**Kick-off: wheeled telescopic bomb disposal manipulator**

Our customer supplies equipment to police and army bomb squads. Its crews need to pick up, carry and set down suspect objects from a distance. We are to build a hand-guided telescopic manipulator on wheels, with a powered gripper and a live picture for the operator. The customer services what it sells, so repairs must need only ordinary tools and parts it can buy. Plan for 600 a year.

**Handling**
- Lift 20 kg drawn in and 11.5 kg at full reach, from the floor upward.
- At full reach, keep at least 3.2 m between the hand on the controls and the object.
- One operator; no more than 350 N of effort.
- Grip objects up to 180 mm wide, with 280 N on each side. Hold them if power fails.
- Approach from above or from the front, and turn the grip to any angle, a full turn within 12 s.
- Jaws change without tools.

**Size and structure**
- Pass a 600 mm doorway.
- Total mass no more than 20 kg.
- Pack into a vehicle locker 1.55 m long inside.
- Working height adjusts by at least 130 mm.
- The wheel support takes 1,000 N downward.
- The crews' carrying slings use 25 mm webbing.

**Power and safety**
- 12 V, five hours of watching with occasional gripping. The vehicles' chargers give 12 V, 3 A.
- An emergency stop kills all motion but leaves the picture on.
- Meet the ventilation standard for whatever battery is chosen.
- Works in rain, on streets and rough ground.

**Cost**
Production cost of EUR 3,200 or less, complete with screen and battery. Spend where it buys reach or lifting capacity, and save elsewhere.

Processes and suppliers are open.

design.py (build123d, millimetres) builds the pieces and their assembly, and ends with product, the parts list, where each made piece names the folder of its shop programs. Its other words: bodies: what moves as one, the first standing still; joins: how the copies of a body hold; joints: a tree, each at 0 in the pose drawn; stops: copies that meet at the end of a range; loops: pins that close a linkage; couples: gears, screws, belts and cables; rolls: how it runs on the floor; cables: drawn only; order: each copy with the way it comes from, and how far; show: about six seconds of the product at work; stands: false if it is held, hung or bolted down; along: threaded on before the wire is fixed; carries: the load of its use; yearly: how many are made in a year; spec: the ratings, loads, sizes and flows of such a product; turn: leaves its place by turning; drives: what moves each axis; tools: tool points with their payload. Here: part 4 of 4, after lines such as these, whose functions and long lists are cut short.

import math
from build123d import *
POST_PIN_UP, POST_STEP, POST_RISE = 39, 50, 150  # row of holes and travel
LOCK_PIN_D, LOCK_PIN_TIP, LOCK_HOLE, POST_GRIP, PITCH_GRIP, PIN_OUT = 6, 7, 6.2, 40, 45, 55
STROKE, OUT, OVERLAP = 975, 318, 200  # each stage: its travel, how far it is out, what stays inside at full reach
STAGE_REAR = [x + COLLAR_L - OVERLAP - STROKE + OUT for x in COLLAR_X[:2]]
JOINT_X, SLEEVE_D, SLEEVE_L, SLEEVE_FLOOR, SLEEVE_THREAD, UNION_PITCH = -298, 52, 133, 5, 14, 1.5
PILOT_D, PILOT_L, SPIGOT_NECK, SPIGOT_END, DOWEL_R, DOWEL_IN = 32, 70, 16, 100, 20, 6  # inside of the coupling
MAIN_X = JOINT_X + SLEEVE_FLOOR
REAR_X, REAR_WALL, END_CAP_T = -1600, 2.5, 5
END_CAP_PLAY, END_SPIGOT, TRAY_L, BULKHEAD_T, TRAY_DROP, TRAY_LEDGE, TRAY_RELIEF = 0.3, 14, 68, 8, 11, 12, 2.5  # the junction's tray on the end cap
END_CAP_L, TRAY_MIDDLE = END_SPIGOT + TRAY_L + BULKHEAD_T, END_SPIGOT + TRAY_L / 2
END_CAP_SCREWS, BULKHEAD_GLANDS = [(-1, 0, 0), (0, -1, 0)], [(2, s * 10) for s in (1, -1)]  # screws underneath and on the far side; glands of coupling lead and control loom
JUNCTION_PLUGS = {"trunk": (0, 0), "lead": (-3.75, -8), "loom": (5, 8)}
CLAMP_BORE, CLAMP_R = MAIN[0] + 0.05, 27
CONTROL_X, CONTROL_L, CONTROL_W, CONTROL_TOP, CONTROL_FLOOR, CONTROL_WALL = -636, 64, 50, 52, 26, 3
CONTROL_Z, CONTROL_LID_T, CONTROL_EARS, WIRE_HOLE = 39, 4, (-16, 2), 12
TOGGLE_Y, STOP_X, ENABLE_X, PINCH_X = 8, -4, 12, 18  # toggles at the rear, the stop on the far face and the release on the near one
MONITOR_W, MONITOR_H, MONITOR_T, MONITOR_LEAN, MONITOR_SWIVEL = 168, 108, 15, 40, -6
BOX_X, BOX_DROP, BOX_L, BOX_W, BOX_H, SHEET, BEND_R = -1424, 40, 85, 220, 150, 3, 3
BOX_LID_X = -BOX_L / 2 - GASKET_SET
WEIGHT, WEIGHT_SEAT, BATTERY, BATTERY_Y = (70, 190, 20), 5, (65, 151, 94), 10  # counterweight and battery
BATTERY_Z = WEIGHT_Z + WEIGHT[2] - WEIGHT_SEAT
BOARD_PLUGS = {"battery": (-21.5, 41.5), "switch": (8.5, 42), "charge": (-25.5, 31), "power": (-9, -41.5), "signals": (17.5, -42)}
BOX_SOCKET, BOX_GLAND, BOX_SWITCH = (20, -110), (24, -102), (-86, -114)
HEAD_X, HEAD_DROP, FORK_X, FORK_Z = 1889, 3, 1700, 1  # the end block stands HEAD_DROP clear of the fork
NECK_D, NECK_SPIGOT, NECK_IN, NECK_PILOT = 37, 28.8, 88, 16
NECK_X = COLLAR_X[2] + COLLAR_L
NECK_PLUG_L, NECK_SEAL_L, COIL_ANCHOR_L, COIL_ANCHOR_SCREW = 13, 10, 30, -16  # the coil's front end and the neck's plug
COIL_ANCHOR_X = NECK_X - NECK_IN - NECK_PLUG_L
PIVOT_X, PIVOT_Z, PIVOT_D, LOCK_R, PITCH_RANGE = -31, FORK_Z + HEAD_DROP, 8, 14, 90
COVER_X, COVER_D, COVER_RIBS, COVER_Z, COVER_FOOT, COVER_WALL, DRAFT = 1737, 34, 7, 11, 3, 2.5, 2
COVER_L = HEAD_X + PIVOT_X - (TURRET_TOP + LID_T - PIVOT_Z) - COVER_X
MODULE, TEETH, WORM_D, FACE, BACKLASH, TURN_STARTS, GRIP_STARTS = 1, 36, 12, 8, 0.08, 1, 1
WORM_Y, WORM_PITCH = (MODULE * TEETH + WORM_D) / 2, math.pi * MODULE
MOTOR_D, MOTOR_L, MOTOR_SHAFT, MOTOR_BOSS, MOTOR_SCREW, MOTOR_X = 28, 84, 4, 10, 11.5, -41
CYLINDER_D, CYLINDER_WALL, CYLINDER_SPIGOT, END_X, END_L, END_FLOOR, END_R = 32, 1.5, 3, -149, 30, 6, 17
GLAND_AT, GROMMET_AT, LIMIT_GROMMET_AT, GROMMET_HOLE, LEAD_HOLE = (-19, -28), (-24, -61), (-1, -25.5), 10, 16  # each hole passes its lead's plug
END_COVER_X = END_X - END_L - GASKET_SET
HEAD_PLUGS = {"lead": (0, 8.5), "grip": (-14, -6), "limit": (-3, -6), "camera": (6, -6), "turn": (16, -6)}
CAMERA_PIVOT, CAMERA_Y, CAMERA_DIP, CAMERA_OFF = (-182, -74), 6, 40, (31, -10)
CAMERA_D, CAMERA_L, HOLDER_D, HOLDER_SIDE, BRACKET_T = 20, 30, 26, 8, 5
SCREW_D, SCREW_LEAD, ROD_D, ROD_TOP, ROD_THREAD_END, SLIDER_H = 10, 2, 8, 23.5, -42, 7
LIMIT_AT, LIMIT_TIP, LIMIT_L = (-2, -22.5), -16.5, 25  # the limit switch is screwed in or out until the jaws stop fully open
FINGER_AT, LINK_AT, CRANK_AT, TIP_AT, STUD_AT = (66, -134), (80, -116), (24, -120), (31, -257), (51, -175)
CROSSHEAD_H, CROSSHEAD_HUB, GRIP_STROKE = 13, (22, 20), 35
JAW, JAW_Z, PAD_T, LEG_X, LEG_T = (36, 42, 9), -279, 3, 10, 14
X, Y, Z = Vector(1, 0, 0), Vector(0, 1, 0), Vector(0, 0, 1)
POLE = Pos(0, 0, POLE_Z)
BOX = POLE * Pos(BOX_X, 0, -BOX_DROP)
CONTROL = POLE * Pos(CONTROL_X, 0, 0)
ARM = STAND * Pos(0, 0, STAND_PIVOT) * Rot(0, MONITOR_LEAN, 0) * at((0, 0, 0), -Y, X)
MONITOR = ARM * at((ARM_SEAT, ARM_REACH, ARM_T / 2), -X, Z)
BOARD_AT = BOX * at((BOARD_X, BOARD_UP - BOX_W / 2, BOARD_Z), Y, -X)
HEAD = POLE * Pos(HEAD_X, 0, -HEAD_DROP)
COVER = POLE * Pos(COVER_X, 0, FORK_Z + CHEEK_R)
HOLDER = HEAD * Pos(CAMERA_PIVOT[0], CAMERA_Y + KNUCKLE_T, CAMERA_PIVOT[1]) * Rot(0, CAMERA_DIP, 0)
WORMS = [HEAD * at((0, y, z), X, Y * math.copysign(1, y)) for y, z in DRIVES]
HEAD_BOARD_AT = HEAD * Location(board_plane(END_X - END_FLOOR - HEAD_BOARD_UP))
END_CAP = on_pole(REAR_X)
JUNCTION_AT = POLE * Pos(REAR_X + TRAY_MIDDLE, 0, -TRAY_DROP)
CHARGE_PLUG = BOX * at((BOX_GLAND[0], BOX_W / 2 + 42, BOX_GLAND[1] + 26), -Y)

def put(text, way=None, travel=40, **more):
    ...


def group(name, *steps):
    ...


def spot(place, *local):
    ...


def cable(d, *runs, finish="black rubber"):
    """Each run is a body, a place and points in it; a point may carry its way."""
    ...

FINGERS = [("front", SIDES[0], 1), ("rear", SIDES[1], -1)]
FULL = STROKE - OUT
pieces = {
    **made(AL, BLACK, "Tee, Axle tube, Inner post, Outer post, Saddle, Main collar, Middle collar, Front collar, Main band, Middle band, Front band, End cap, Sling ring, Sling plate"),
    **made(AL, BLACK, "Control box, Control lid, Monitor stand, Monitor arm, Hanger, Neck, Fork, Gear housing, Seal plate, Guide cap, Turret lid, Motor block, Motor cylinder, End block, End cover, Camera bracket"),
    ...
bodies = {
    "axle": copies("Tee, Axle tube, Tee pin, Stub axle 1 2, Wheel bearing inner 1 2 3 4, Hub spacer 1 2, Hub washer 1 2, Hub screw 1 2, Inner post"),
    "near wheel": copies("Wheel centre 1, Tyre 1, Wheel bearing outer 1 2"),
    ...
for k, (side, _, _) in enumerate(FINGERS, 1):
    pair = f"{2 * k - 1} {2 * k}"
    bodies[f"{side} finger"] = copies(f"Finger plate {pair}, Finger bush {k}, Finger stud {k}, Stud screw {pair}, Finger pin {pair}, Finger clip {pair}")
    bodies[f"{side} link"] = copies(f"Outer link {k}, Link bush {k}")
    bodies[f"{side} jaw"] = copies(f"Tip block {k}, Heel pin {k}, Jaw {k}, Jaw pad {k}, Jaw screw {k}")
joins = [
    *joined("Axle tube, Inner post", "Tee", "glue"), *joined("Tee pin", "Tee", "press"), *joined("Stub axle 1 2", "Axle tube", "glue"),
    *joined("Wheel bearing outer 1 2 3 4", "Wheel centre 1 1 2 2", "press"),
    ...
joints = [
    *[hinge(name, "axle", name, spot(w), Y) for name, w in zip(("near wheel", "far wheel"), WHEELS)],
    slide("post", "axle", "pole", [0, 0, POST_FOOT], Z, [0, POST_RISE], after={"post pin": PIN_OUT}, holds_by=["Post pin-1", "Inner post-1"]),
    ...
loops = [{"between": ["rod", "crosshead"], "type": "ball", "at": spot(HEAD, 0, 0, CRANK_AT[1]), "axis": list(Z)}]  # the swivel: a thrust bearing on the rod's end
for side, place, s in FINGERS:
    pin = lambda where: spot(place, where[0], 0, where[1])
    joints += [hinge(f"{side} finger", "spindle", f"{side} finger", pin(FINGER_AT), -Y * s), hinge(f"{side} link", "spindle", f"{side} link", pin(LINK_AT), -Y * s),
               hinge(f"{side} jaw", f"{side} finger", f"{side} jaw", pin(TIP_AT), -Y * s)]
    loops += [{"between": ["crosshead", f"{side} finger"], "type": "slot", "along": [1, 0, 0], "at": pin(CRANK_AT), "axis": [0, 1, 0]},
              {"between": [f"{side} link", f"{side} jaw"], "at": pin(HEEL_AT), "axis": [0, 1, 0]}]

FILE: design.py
# Supply: battery 12 V 9 Ah, through the 10 A fuse on the drive board and the main switch; the charging lead has its own 3 A fuse.
#   command rail 12 V, 0.1 A: by a resettable 0.5 A fuse and the stop button, to the master relay K5, the toggles and the gates of Q1 and Q2
#   motor rail 12 V, 6.6 A peak: through K5, so the stop button cuts it; the other relays then drop and brake the motors, and the monitor stays on
#   video rail 12 V, 0.7 A: by a resettable 1.5 A fuse and a filter, for monitor and camera
# Grip motor: relays K1 and K2, and Q1, which cuts off at 2.8 A, the current for 1700 N
#   (rated 3.2 A; stalled 4.8 A cold, 3.5 A with the winding at 120 C).
# Turn motor: K3 and K4, and Q2, which cuts off at 1.2 A (rated 1.05 A; stalled 1.8 A cold, 1.35 A hot). Fuses of 5 A and 2 A guard their leads against a short.
#   Q1 and Q2 bring their motors up over some 0.3 s, so that the starting current stays below the cut-off.
#   Each cut-off stays off until its toggle is let go. By trunk, coupling lead, coil and head lead, on cores of 0.25 mm2 with a pin each; the grip motor has two in each lead.
# Toggles: the four relay coils, by control loom and trunk. The release button lies in series with "open".
# Limit switch: in series with "open" too, by limit lead, head lead, coil and coupling lead. "Shut" ends on the cut-off, which sets the gripping force.
# Camera: video rail by camera lead; its 75 ohm line runs back by head lead, coil, coupling lead, control loom and monitor lead.
# Trunk: 8 x 0.25 and 6 x 0.14 mm2. Coupling lead, coil and head lead: 6 x 0.25 and 3 x 0.14 mm2 with a 1.4 mm coaxial line. Control loom: 8 x 0.14 mm2 and the same line.
# Trunk, coupling lead and control loom plug into the junction board, the head's five leads into the head board. A lead's crimped contacts pass its gland before they go into their housing.
CORD, COIL_R, COIL_PITCH, COIL_FROM, COIL_TO = 5.5, 8.25, 11, MAIN_X + 40, COIL_ANCHOR_X - COIL_ANCHOR_L - 40  # heat-set; 865 long when solid, 1090 with the pole closed and 3040 at full reach
SLACK_R, SLACK_PITCH, SLACK_FROM, SLACK_TO = 12, 100, REAR_X + 200, CONTROL_X - 94  # 160 of spare length, which lets the plug be drawn out of the coupling and the end cap out of the tube


def helix(r, pitch, origin, start, end):
    """Points and ways between start and end on a helix round the pole's axis, which begins on top at origin."""
    angles = [k * math.tau / 3 for k in range(math.ceil(3 * (start - origin) / pitch), math.ceil(3 * (end - origin) / pitch))]
    return [(origin + a / math.tau * pitch, r * math.sin(a), r * math.cos(a), (pitch / math.tau, r * math.cos(a), -r * math.sin(a))) for a in angles]


def coil(start, end):
    return helix(COIL_R, COIL_PITCH, COIL_FROM, start, end)


def on_board(plug, shift=0):
    u, v = BOARD_PLUGS[plug]
    return "pole", BOARD_AT, (u + shift, v, 9, Z), (u + shift, v, 16, Z)


def on_head_board(plug, shift=0):
    u, v = HEAD_PLUGS[plug]
    return "head", HEAD_BOARD_AT, (u + shift, v, 12, -Z), (u + shift, v, 7, -Z)


def on_junction(plug, shift=0):
    u, v = JUNCTION_PLUGS[plug]
    return "pole", JUNCTION_AT, (u + shift, v, 7, Z), (u + shift, v, 12, Z)


def from_bulkhead(k):
    """Through one of the end cap's two front glands, and along its own strand of the spare length."""
    run = [(*BULKHEAD_GLANDS[k], z, Z) for z in (END_SPIGOT + TRAY_L - 3, END_CAP_L + 40)]
    return ("pole", END_CAP, *run), ("pole", POLE, *helix(SLACK_R, SLACK_PITCH, SLACK_FROM + k * SLACK_PITCH / 2, SLACK_FROM - SLACK_PITCH / 5, SLACK_TO))


POLES = ((1, "red plastic"), (-1, "black rubber"))
PLUG_REAR, POST_Y, POST_Z = JOINT_X - PILOT_L - 30, BATTERY_Y + 11 - BATTERY[1] / 2, BATTERY_Z + BATTERY[2] + 5
cables = [
    # in the box: battery (with insulated receptacles), main switch, charging lead, and the board's two looms to the socket
    cable(2.5, on_board("battery", 2), ("pole", BOX, (4, POST_Y - 14, -12), (-19, POST_Y - 3, -16), (-23, POST_Y, POST_Z, -Z)), finish="red plastic"),
    cable(2.5, on_board("battery", -2), ("pole", BOX, (23, POST_Y - 10, -14), (23, POST_Y, POST_Z, -Z))),
    *[cable(2.5, on_board("switch", s * 4), ("pole", BOX, (-18 + s * 2, -73, -28), (-22 + s * 2, -72, -62), (-6 + s * 2, -74, -102), (-10, -84, BOX_SWITCH[1] - s * 3), (BOX_LID_X + 23, BOX_SWITCH[0], BOX_SWITCH[1] - s * 3, -X)), finish="red plastic") for s in (-1, 1)],
    cable(4, on_board("charge"), ("pole", BOX, (30, -56, -19), (28, 30, -16), (BOX_GLAND[0], 84, -22), (BOX_GLAND[0], 96, -50), (BOX_GLAND[0], 92, -86), (BOX_GLAND[0], BOX_W / 2 - 6, BOX_GLAND[1], Y),
                                  (BOX_GLAND[0], BOX_W / 2 + 42, BOX_GLAND[1], Y), (BOX_GLAND[0], BOX_W / 2 + 68, BOX_GLAND[1] + 13, Z)), ("pole", CHARGE_PLUG, (0, 0, 0, Z))),
    *[cable(2.5, on_board(plug), ("pole", BOX, bend, (BOX_SOCKET[0] + s, -86, BOX_SOCKET[1], -Y), (BOX_SOCKET[0] + s, 8 - BOX_W / 2, BOX_SOCKET[1], -Y)))
      for plug, bend, s in (("power", (16, -75, -103), 2), ("signals", (0, -73, -103), -2))],
    # trunk: from the box, round into the end cap; there each of three jackets has its own gland, and its tails on the junction board
    cable(6, ("pole", BOX, (BOX_SOCKET[0], -BOX_W / 2 - 30, BOX_SOCKET[1], -Y), (-10, -185, -100), (-90, -192, -72)), ("pole", POLE, (REAR_X - 37, -114, -70), (REAR_X - 92, -42, -25), (REAR_X - 66, -3, -3), (REAR_X - 27, 0, 0, X)),
          ("pole", END_CAP, (0, 0, END_SPIGOT + 3, Z))),
    *[cable(1.5, on_junction("trunk", s * 4), ("pole", JUNCTION_AT, (-12, 0, 20 + s * 1.5, -X)), ("pole", END_CAP, (s * 1.2, 0, END_SPIGOT + 3, -Z)), finish=colour) for s, colour in POLES],
    *[cable(1.5, on_junction(plug, -s * 4), ("pole", JUNCTION_AT, (14, -y, 20 + s * 1.5, X)), ("pole", END_CAP, (x + s * 1.2, y, END_SPIGOT + TRAY_L - 3, Z)), finish=colour)
      for plug, (x, y) in zip(("lead", "loom"), BULKHEAD_GLANDS) for s, colour in POLES],
    # coupling lead: alone in the clamp of the coupling's plug
    cable(CORD, *from_bulkhead(0), ("pole", POLE, (SLACK_TO + 40, -8, -3, X), (CONTROL_X - 16, -2, -4, X), (PLUG_REAR, 0, 0, X))),
    # control loom, and its tails to the switches and the monitor's socket
    cable(4.5, *from_bulkhead(1), ("pole", POLE, (SLACK_TO + 20, 8, 6, X)), ("pole", CONTROL, (-16, 0, 5, X), (0, 0, 21, Z), (0, 0, CONTROL_FLOOR + 2, Z))),
    *[cable(1.2, ("pole", CONTROL, (0, 0, CONTROL_FLOOR + 2, Z), *tail), finish="blue plastic") for tail in (
        [(-6, -TOGGLE_Y + 1, CONTROL_Z - 2), (-14, -TOGGLE_Y, CONTROL_Z, -X)], [(-7, -2, CONTROL_Z - 8), (-14, 2, CONTROL_Z - 6), (-15.5, TOGGLE_Y, CONTROL_Z - 5, Y + Z)], *[[(STOP_X + 2 * s, -5, CONTROL_Z - 4), (STOP_X + 3 * s, 1, CONTROL_Z, Y)] for s in (-1, 1)],
        *[[(8 + 2 * s, 1, CONTROL_Z - 3), (ENABLE_X + 2 * s, -6, CONTROL_Z, -Y)] for s in (-1, 1)], [(11, 4, CONTROL_Z - 5), (CONTROL_L / 2 - 8, 3, CONTROL_Z, X)])],
    cable(3, ("pole", CONTROL, (CONTROL_L / 2 + 30, 0, CONTROL_Z, X), (82, 22, 36), (86, 40, 44), (66, 48, 80)), ("pole", MONITOR, (-52, -MONITOR_H / 2, 8, Y))),
    # coil through the telescope, from the coupling's socket to the anchor's, with a gland at each end
    cable(CORD, ("pole", POLE, (JOINT_X - PILOT_L + 8, 0, 0, X), (MAIN_X + 24, 0, 0, X), *coil(COIL_FROM, STAGE_REAR[0])), ("middle stage", POLE, *coil(STAGE_REAR[0], STAGE_REAR[1])),
          ("front stage", POLE, *coil(STAGE_REAR[1], COIL_TO), (COIL_TO + 16, 0, 0, X), (COIL_ANCHOR_X - 8, 0, 0, X))),
    # head lead: out of the neck, under the cover and round the pitch axis to the end block
    cable(CORD, ("front stage", POLE, (NECK_X - NECK_IN + 8, 0, 0, X), (NECK_X + 6, 0, 0, X), (NECK_X + 33, 0, 15), (FORK_X + 10, 0, 30)),
          ("front stage", COVER, (0, 0, COVER_Z + 6, X), (30, -4, COVER_Z, X), (62, 4, COVER_Z, X), (COVER_L - 12, -12, COVER_Z, X - Y)), ("front stage", HEAD, (-42, -26, PIVOT_Z + 26), (-22, -27, PIVOT_Z + 15), (-16, -27, PIVOT_Z)),
          ("head", HEAD, (-26, -28, PIVOT_Z - 13), (-48, -27, -20), (-90, -20, GLAND_AT[1]), (END_X + 24, *GLAND_AT, -X), (END_X - 9, *GLAND_AT, -X))),
    *[cable(1.5, ("head", HEAD, (END_X - 9, *GLAND_AT, -X), (END_X - 21, *GLAND_AT, -X)), ("head", HEAD_BOARD_AT, (3 + s * 3, 15, 16.5)), on_head_board("lead", s * 5), finish=colour) for s, colour in POLES],
    *[cable(1.5, ("head", w, (0, s * 8, MOTOR_X - MOTOR_L, -Z), (0, s * 3, END_X, -Z), (0, s * 3, END_X - 22, -Z)), on_head_board(plug, s * 1.25), finish=colour) for w, plug in zip(WORMS, ("turn", "grip")) for s, colour in POLES],
    # camera lead; the loop in its tails lets the end cover be lifted and unplugged
    cable(3, ("head", HOLDER, (CAMERA_OFF[0] - CAMERA_L / 2 + 2, -HOLDER_SIDE, CAMERA_OFF[1], -X), (8, -14, -13)), ("head", HEAD, (-194, -11, -82), (-199, -21, -69), (END_COVER_X - 6, *GROMMET_AT, X), (END_COVER_X + 3, *GROMMET_AT, X))),
    cable(1.4, ("head", HEAD, (END_COVER_X + 3, *GROMMET_AT, X)), ("head", HEAD_BOARD_AT, (33, -4, 2, -Z), (33, -4, -22, -Z), (28, -4, -27, -X), (23.5, -4, -20, Z), (26, -4, 0, Z), (24, -2, 12), (14, -2, 17, -X)), on_head_board("camera")),
    # limit lead: back between the cylinders
    cable(3, ("head", HEAD, (LIMIT_TIP - LIMIT_L, *LIMIT_AT, -X), (END_X + 20, *LIMIT_GROMMET_AT, -X), (END_X - END_FLOOR - 3, *LIMIT_GROMMET_AT, -X))),
    *[cable(1.2, ("head", HEAD, (END_X - END_FLOOR - 3, *LIMIT_GROMMET_AT, -X), (END_X - 21, *LIMIT_GROMMET_AT, -X)), ("head", HEAD_BOARD_AT, (s - 7, 4, 17, -Y)), on_head_board("limit", s), finish=colour) for s, colour in POLES],
]

order = [
    # the head, built on the bench
    group("spindle", put("Spindle"), put("Rod wiper", -Z),
          group("seal plate", put("Seal plate"), put("Lip seal", -Z)), put("@seal plate", Z, 60),
          put("Spindle bearing inner, Spindle bearing outer", Z, 50), put("Key", Y), put("Turn wheel", Z), put("Top bearing inner, Top bearing outer", Z), put("Spindle nut", Z)),
    group("screw", put("Grip nut"), put("Nut bearing inner, Nut bearing outer", Z), put("Nut key", Y), put("Grip wheel", -Z), put("Thrust washer, Thrust cage", -Z), put("Grip rod", -Z, 70), put("Slider", Z), put("Slider pin", Y), put("Magnet", -X)),
    group("crosshead", put("Crosshead"), put("Rod bush", Z)),
    group("cap", put("Turret lid"), put("Buffer", -Z), put("Guide cap", -Z), put("Turret screw 1 2", Z)),
    *[group(f"worm {k}", put(name), put(f"Worm bearing inner {k}, Worm bearing outer {k}", -X), put(f"Worm clip {k}", Y * s, 15)) for k, name, s in ((1, "Worm", 1), (2, "Grip worm", -1))],
    group("motors", put("Motor block"), put("Turn motor, Turn motor shaft", -X), put("Grip motor, Grip motor shaft", -X), put("Motor screw 1 2 3 4", X), put("Tie rod", -X)),
    # the plugs of camera and limit switch pass their holes first, and the slit grommets follow
    group("camera", put("Camera holder"), put("Camera", X.rotate(Axis.Y, CAMERA_DIP))),
    group("end cover", put("End cover"), put("Camera bracket", -X), put("Bracket screw 1 2", -X), put("@camera", Y), put("Camera screw", Y), put("Grommet", -X)),
    group("limit switch", put("Limit switch"), put("Limit nut", X)),
    *[step for k, (side, _, s) in enumerate(FINGERS, 1) for step in (
        group(f"{side} link", put(f"Outer link {k}"), put(f"Link bush {k}", Y * s), put(f"Tip block {k}", -Z), put(f"Heel pin {k}", Y)),
        group(f"{side} finger", put(f"Finger plate {2 * k - 1}"), put(f"Finger bush {k}", Y * s), put(f"Finger stud {k}", Y * s), put(f"Stud screw {2 * k - 1}", -Y * s), put(f"@{side} link", Y * s),
              put(f"Finger plate {2 * k}", Y * s), put(f"Stud screw {2 * k}", Y * s), put(f"Finger pin {2 * k}", -Y * s), put(f"Finger clip {2 * k}", -X * s, 12),
              put(f"Jaw {k}", -X * s), put(f"Jaw screw {k}", X * s), put(f"Jaw pad {k}", -X * s)))],
    group("head", put("Gear housing"), *[put(f"Nose bearing inner {k}, Nose bearing outer {k}", -X, 50) for k in (1, 2)], put("Block dowel 1 2", -X), put("@cap", Z, 70), put("Cap screw 1 2 3", Z),
          put("@screw", -Z, 120), put("@spindle", -Z, 110), put("Plate screw 1 2 3 4", -Z), put("Grease screw", X),
          *[put(f"@worm {k}", -X, 50, lead=starts * WORM_PITCH, at=spot(WORMS[k - 1])) for k, starts in ((1, TURN_STARTS), (2, GRIP_STARTS))],
          put("@motors", -X), put("Block screw 1 2", -X), put("Worm screw 1", -Y), put("Worm screw 2", Y), put("Access plug 1", -Y), put("Access plug 2", Y), put("@limit switch", -X),
          put("Motor cylinder 1 2", -X, 130), put("End block", -X), put("Tie screw", -X), put("Gland 3", X, 20), put("Limit grommet", -X),
          put("Head board", -X), put("Head board screw 1 2", -X), put("End gasket", -X), put("@end cover", -X, 60), put("End screw 1 2 3 4 5", -X),
          put("@crosshead", -Z, 100), put("Swivel cage, Swivel washer", -Z), put("Rod nut", -Z),
          put("Yoke plate 1", -Y), put("Yoke screw 1 2", -Y), put("Yoke plate 2", Y), put("Yoke screw 3 4", Y),
          *[step for k, (side, _, s) in enumerate(FINGERS, 1) for step in (
              put(f"@{side} finger", path=[[30 * s, 0, 0], [0, 0, -60]]), put(f"Yoke pin {2 * k - 1} {2 * k}, Finger pin {2 * k - 1}", -Y * s), put(f"Yoke clip {2 * k - 1} {2 * k}, Finger clip {2 * k - 1}", -X * s, 7))]),
    group("fork", put("Neck"), put("Neck seal", X, 70), put("Fork", X), put("Neck screw 1 2 3 4", X), put("Neck key", Z), put("Neck plug", -X), put("Flange screw 3 4", -X), put("Cable cover", Z), put("Cover screw 1 2 3 4", Z), put("@head", X, 220), put("Pitch pin", -Y, 60), put("Pitch clip", -X, 15), put("Pitch lock", Y, 65)),
    # the telescope: each tube goes into the next from the front, and the collar that is bonded on after it keeps it in
    # each plug is listed with its socket; those at the box and the coupling are mated last, in the field
    group("anchor", put("Coil anchor"), put("Gland 5", -X), put("Neck socket", X), put("Flange screw 1 2", X)),
    group("sleeve", put("Coupling sleeve"), put("Gland 4", X, 140), put("Socket 3, Plug 3", -X)),
    group("front tube", put("Front tube"), put("Front stop", -X, 200), put("Front guide", -X), put("@anchor", X, 130), put("Anchor screw 1", -Y), put("Anchor screw 2", Y)),
    group("middle tube", put("Middle tube"), put("Middle stop", -X, 200), put("Middle guide", -X), put("@front tube", X, 850)),
    group("telescope", put("Main tube"), put("Sling ring 2", -X, 410), put("Sling plate 2", -Y), put("Sling screw 2", -Y), put("Saddle", -X, 330), put("Saddle screw", Z), put("@sleeve", -X, 140),
          put("@middle tube", X, 850), put("Main collar", X, 850), put("Collar screw 1", -Y), put("Collar screw 2", Y), put("Main band", X, 800), put("Band screw 1", -Y),
          put("Middle collar", X, 450), put("Collar screw 3", -Y), put("Collar screw 4", Y), put("Middle band", X, 400), put("Band screw 2", -Y),
          put("Front collar", X), put("Collar screw 5", -Y), put("Collar screw 6", Y), put("Front band", X), put("@fork", X, 130), put("Neck catch, Neck catch pin", Y), put("Band screw 3", -Y)),
    # the rear half
    group("case", put("Box tray"), put("Near box side", -Y), put("Far box side", Y), put("Box frame", -X)),
    group("lid", put("Box lid"), put("Main switch", -X), put("Socket nut 2", X), put("Vent 1", -X), put("Vent nut 1", X)),
    group("strap", put("Battery strap"), put("Battery pad", -Z, 100)),
    group("battery", put("Counterweight"), put("Floor gasket", -Z), put("Battery", Z), put("@strap", Z, 110), put("Strap screw 1 2", Z)),
    group("box", put("@case"), put("Standoff 1 2 3 4", -Y), put("Socket 1, Plug 1", -Y), put("Socket nut 1", Y, 20), put("Drive board", path=[[0, 20, 0], [0, 0, -15], [-100, 0, 0]]), put("Board screw 1 2 3 4", path=[[0, 30, 0], [0, 0, -10], [-100, 0, 0]]),
          put("Gland 2", Y), put("Gland nut", -Y, 20), put("Charge plug", Y), put("Vent 2", Y), put("Vent nut 2", path=[[0, -20, 0], [0, 0, -10], [-100, 0, 0]]), put("Hanger", Z), put("Hanger screw 1 2 3 4", -Z, 20), put("@battery", path=[[0, -7, 8], [-100, 0, 0]]), put("Weight screw 1 2 3 4", -Z),
          put("Box gasket", -X), put("@lid", -X), put("Box screw 1 2 3 4 5 6 7 8 9 10", -X)),
    group("control lid", put("Control lid"), put("Monitor stand", Z), put("Stand screw", -Z)),
    group("monitor", put("Monitor, Screen"), put("Monitor arm", ARM.x_axis.direction), put("Monitor screw", ARM.x_axis.direction)),
    group("controls", put("Control box"), put("Toggle switch 1 2", path=[[19, 0, 0], [0, 0, 40]]), put("Toggle nut 1 2", -X), put("Socket 2, Plug 2", X)),
    group("junction", put("End cap"), put("Gland 1", -X), put("Gland 6", X), put("Gland 7", X), put("Junction board", Z), put("Junction screw 1 2", Z)),
    group("rear half", put("Coupling spigot"), put("Coupling pin", X), put("Coupling nut", -X, 130), put("Rear tube", -X, 100), put("@controls", -X, 1050), put("Control clamp screw 1 2", -Z),
          put("Loom grommet", Z), put("Release button", -Y), put("Stop button", Y), put("Control gasket", Z), put("@control lid", Z), put("Control lid screw 1 2 3 4", Z),
          put("Sling ring 1", -X, 600), put("Sling plate 1", -Y), put("Sling screw 1", -Y), put("@box", -X, 240), put("Clamp lever", Z), put("@junction", -X, 130), put("End cap screw 1", -Z), put("End cap screw 2", Y), put("@monitor", ARM.z_axis.direction, 120), put("Tilt screw", ARM.z_axis.direction)),
    # the wheels and post, and the modules on them
    *[group(f"wheel {k}", put(f"Wheel centre {k}, Tyre {k}"), put(f"Wheel bearing inner {2 * k - 1}, Wheel bearing outer {2 * k - 1}", -Y * s), put(f"Hub spacer {k}", Y * s, 60),
            put(f"Wheel bearing inner {2 * k}, Wheel bearing outer {2 * k}", Y * s)) for k, s in ((1, -1), (2, 1))],
    put("Tee"), put("Axle tube", Y, 230), put("Tee pin", X), put("Inner post", Z),
    *[step for k, s in ((1, -1), (2, 1)) for step in (put(f"Stub axle {k}", Y * s, 60), put(f"@wheel {k}", Y * s, 70), put(f"Hub washer {k}", Y * s), put(f"Hub screw {k}", Y * s))],
    put("Outer post", Z, 430), put("Key screw", Y), put("Post pin", -X, 60), put("@telescope", Z, 60), put("Socket screw", Y, 55), put("@rear half", -X, 150),
]

product = {
    "name": "Telescopic bomb disposal manipulator",
    "yearly": 600,
    "pieces": pieces,
    "bodies": bodies,
    "joins": joins,
    "joints": joints,
    "loops": loops,
    "stops": [
        {"joint": "post", "at": 0, "between": ["Outer post-1", "Tee-1"]},
        {"joint": "post", "at": POST_RISE, "between": ["Key screw-1", "Inner post-1"]},
        {"joint": "middle stage", "at": -OUT, "between": ["Middle collar-1", "Main collar-1"]},
        {"joint": "middle stage", "at": FULL, "between": ["Middle stop-1", "Main collar-1"]},
        {"joint": "front stage", "at": -OUT, "between": ["Front collar-1", "Middle collar-1"]},
        {"joint": "front stage", "at": FULL, "between": ["Front stop-1", "Middle collar-1"]},
        {"joint": "pitch", "at": 0, "between": ["Gear housing-1", "Fork-1"]},
        {"joint": "pitch", "at": PITCH_RANGE, "between": ["Turret lid-1", "Cable cover-1"]},
    ],
    "couples": [
        {"follows": "turn worm", "drive": "turn", "ratio": -TEETH / TURN_STARTS, "between": ["Worm-1", "Turn wheel-1"]},
        {"follows": "grip wheel", "drive": "grip", "ratio": 360 / SCREW_LEAD, "between": ["Grip nut-1", "Grip rod-1"]},
        {"follows": "grip worm", "drive": "grip wheel", "ratio": TEETH / GRIP_STARTS, "between": ["Grip worm-1", "Grip wheel-1"]},
    ],
    # At a friction of 0.12. Turn: 0.32 N m x 36 x 0.39. Grip: 0.14 N m x 36 x 0.39 on the 10 x 2 screw, which takes 0.97 N mm for each N.
    # The peaks are the stalled motors; the grip cuts off at 1700 N, 290 N a jaw, at which the ribbed pads hold 20 kg down to a friction of 0.34.
    # Both worms and the screw lock themselves.
    "drives": [
        {"joint": "turn", "by": ["Turn motor-1", "Turn motor shaft-1"], "rated": 4.4, "peak": 7.5, "speed": 36},
        {"joint": "grip", "by": ["Grip motor-1", "Grip motor shaft-1"], "rated": 2000, "peak": 3000, "speed": 1.8},
    ],
    "tools": [{"on": "Spindle-1", "at": spot(HEAD, 0, 0, JAW_Z), "payload_kg": 20}],  # 20 kg drawn in, 11.5 kg at full reach
    "carries": [{"on": ["Jaw-1", "Jaw-2"], "newtons": 196}],
    "rolls": {"along": [1, 0, 0], "wheels": [["near wheel", "Tyre-1"], ["far wheel", "Tyre-2"]]},
    "stands": False,  # the operator holds the rear tube; let go, it comes to rest on its box or its claw
    "cables": cables,
    "order": order,
    "show": [
        {"move": {"post pin": PIN_OUT, "pitch lock": PIN_OUT}, "seconds": 0.3},
        {"move": {"middle stage": FULL, "front stage": FULL, "post": POST_RISE, "pitch": PITCH_RANGE / 2}, "seconds": 1.3},
        {"move": {"roll": 400, "grip": GRIP_STROKE, "turn": 180, "post": 0, "pitch": 0}, "seconds": 1.5},
        {"move": {"post pin": 0, "pitch lock": 0}, "seconds": 0.3},
        {"move": {"grip": 0}, "seconds": 1},
        {"move": {"roll": 0, "turn": 0}, "seconds": 1.1},
        {"move": {"middle stage": 0, "front stage": 0}, "seconds": 1},
    ],
    "spec": {"grams": 17000, "volts": 12, "run_hours": 5, "loads": [{"on": "Saddle-1", "newtons": 1000, "way": list(-Z), "at": spot(POLE, 0, 0, CLAMP_R)}],
             "work": [{"drive": "grip", "by": "motor", "out": "front finger", "travel": 46, "newtons": 2 * 280 * (FINGER_AT[1] - TIP_AT[1]), "rated": 1700}]},  # 280 N on each of two jaws
}
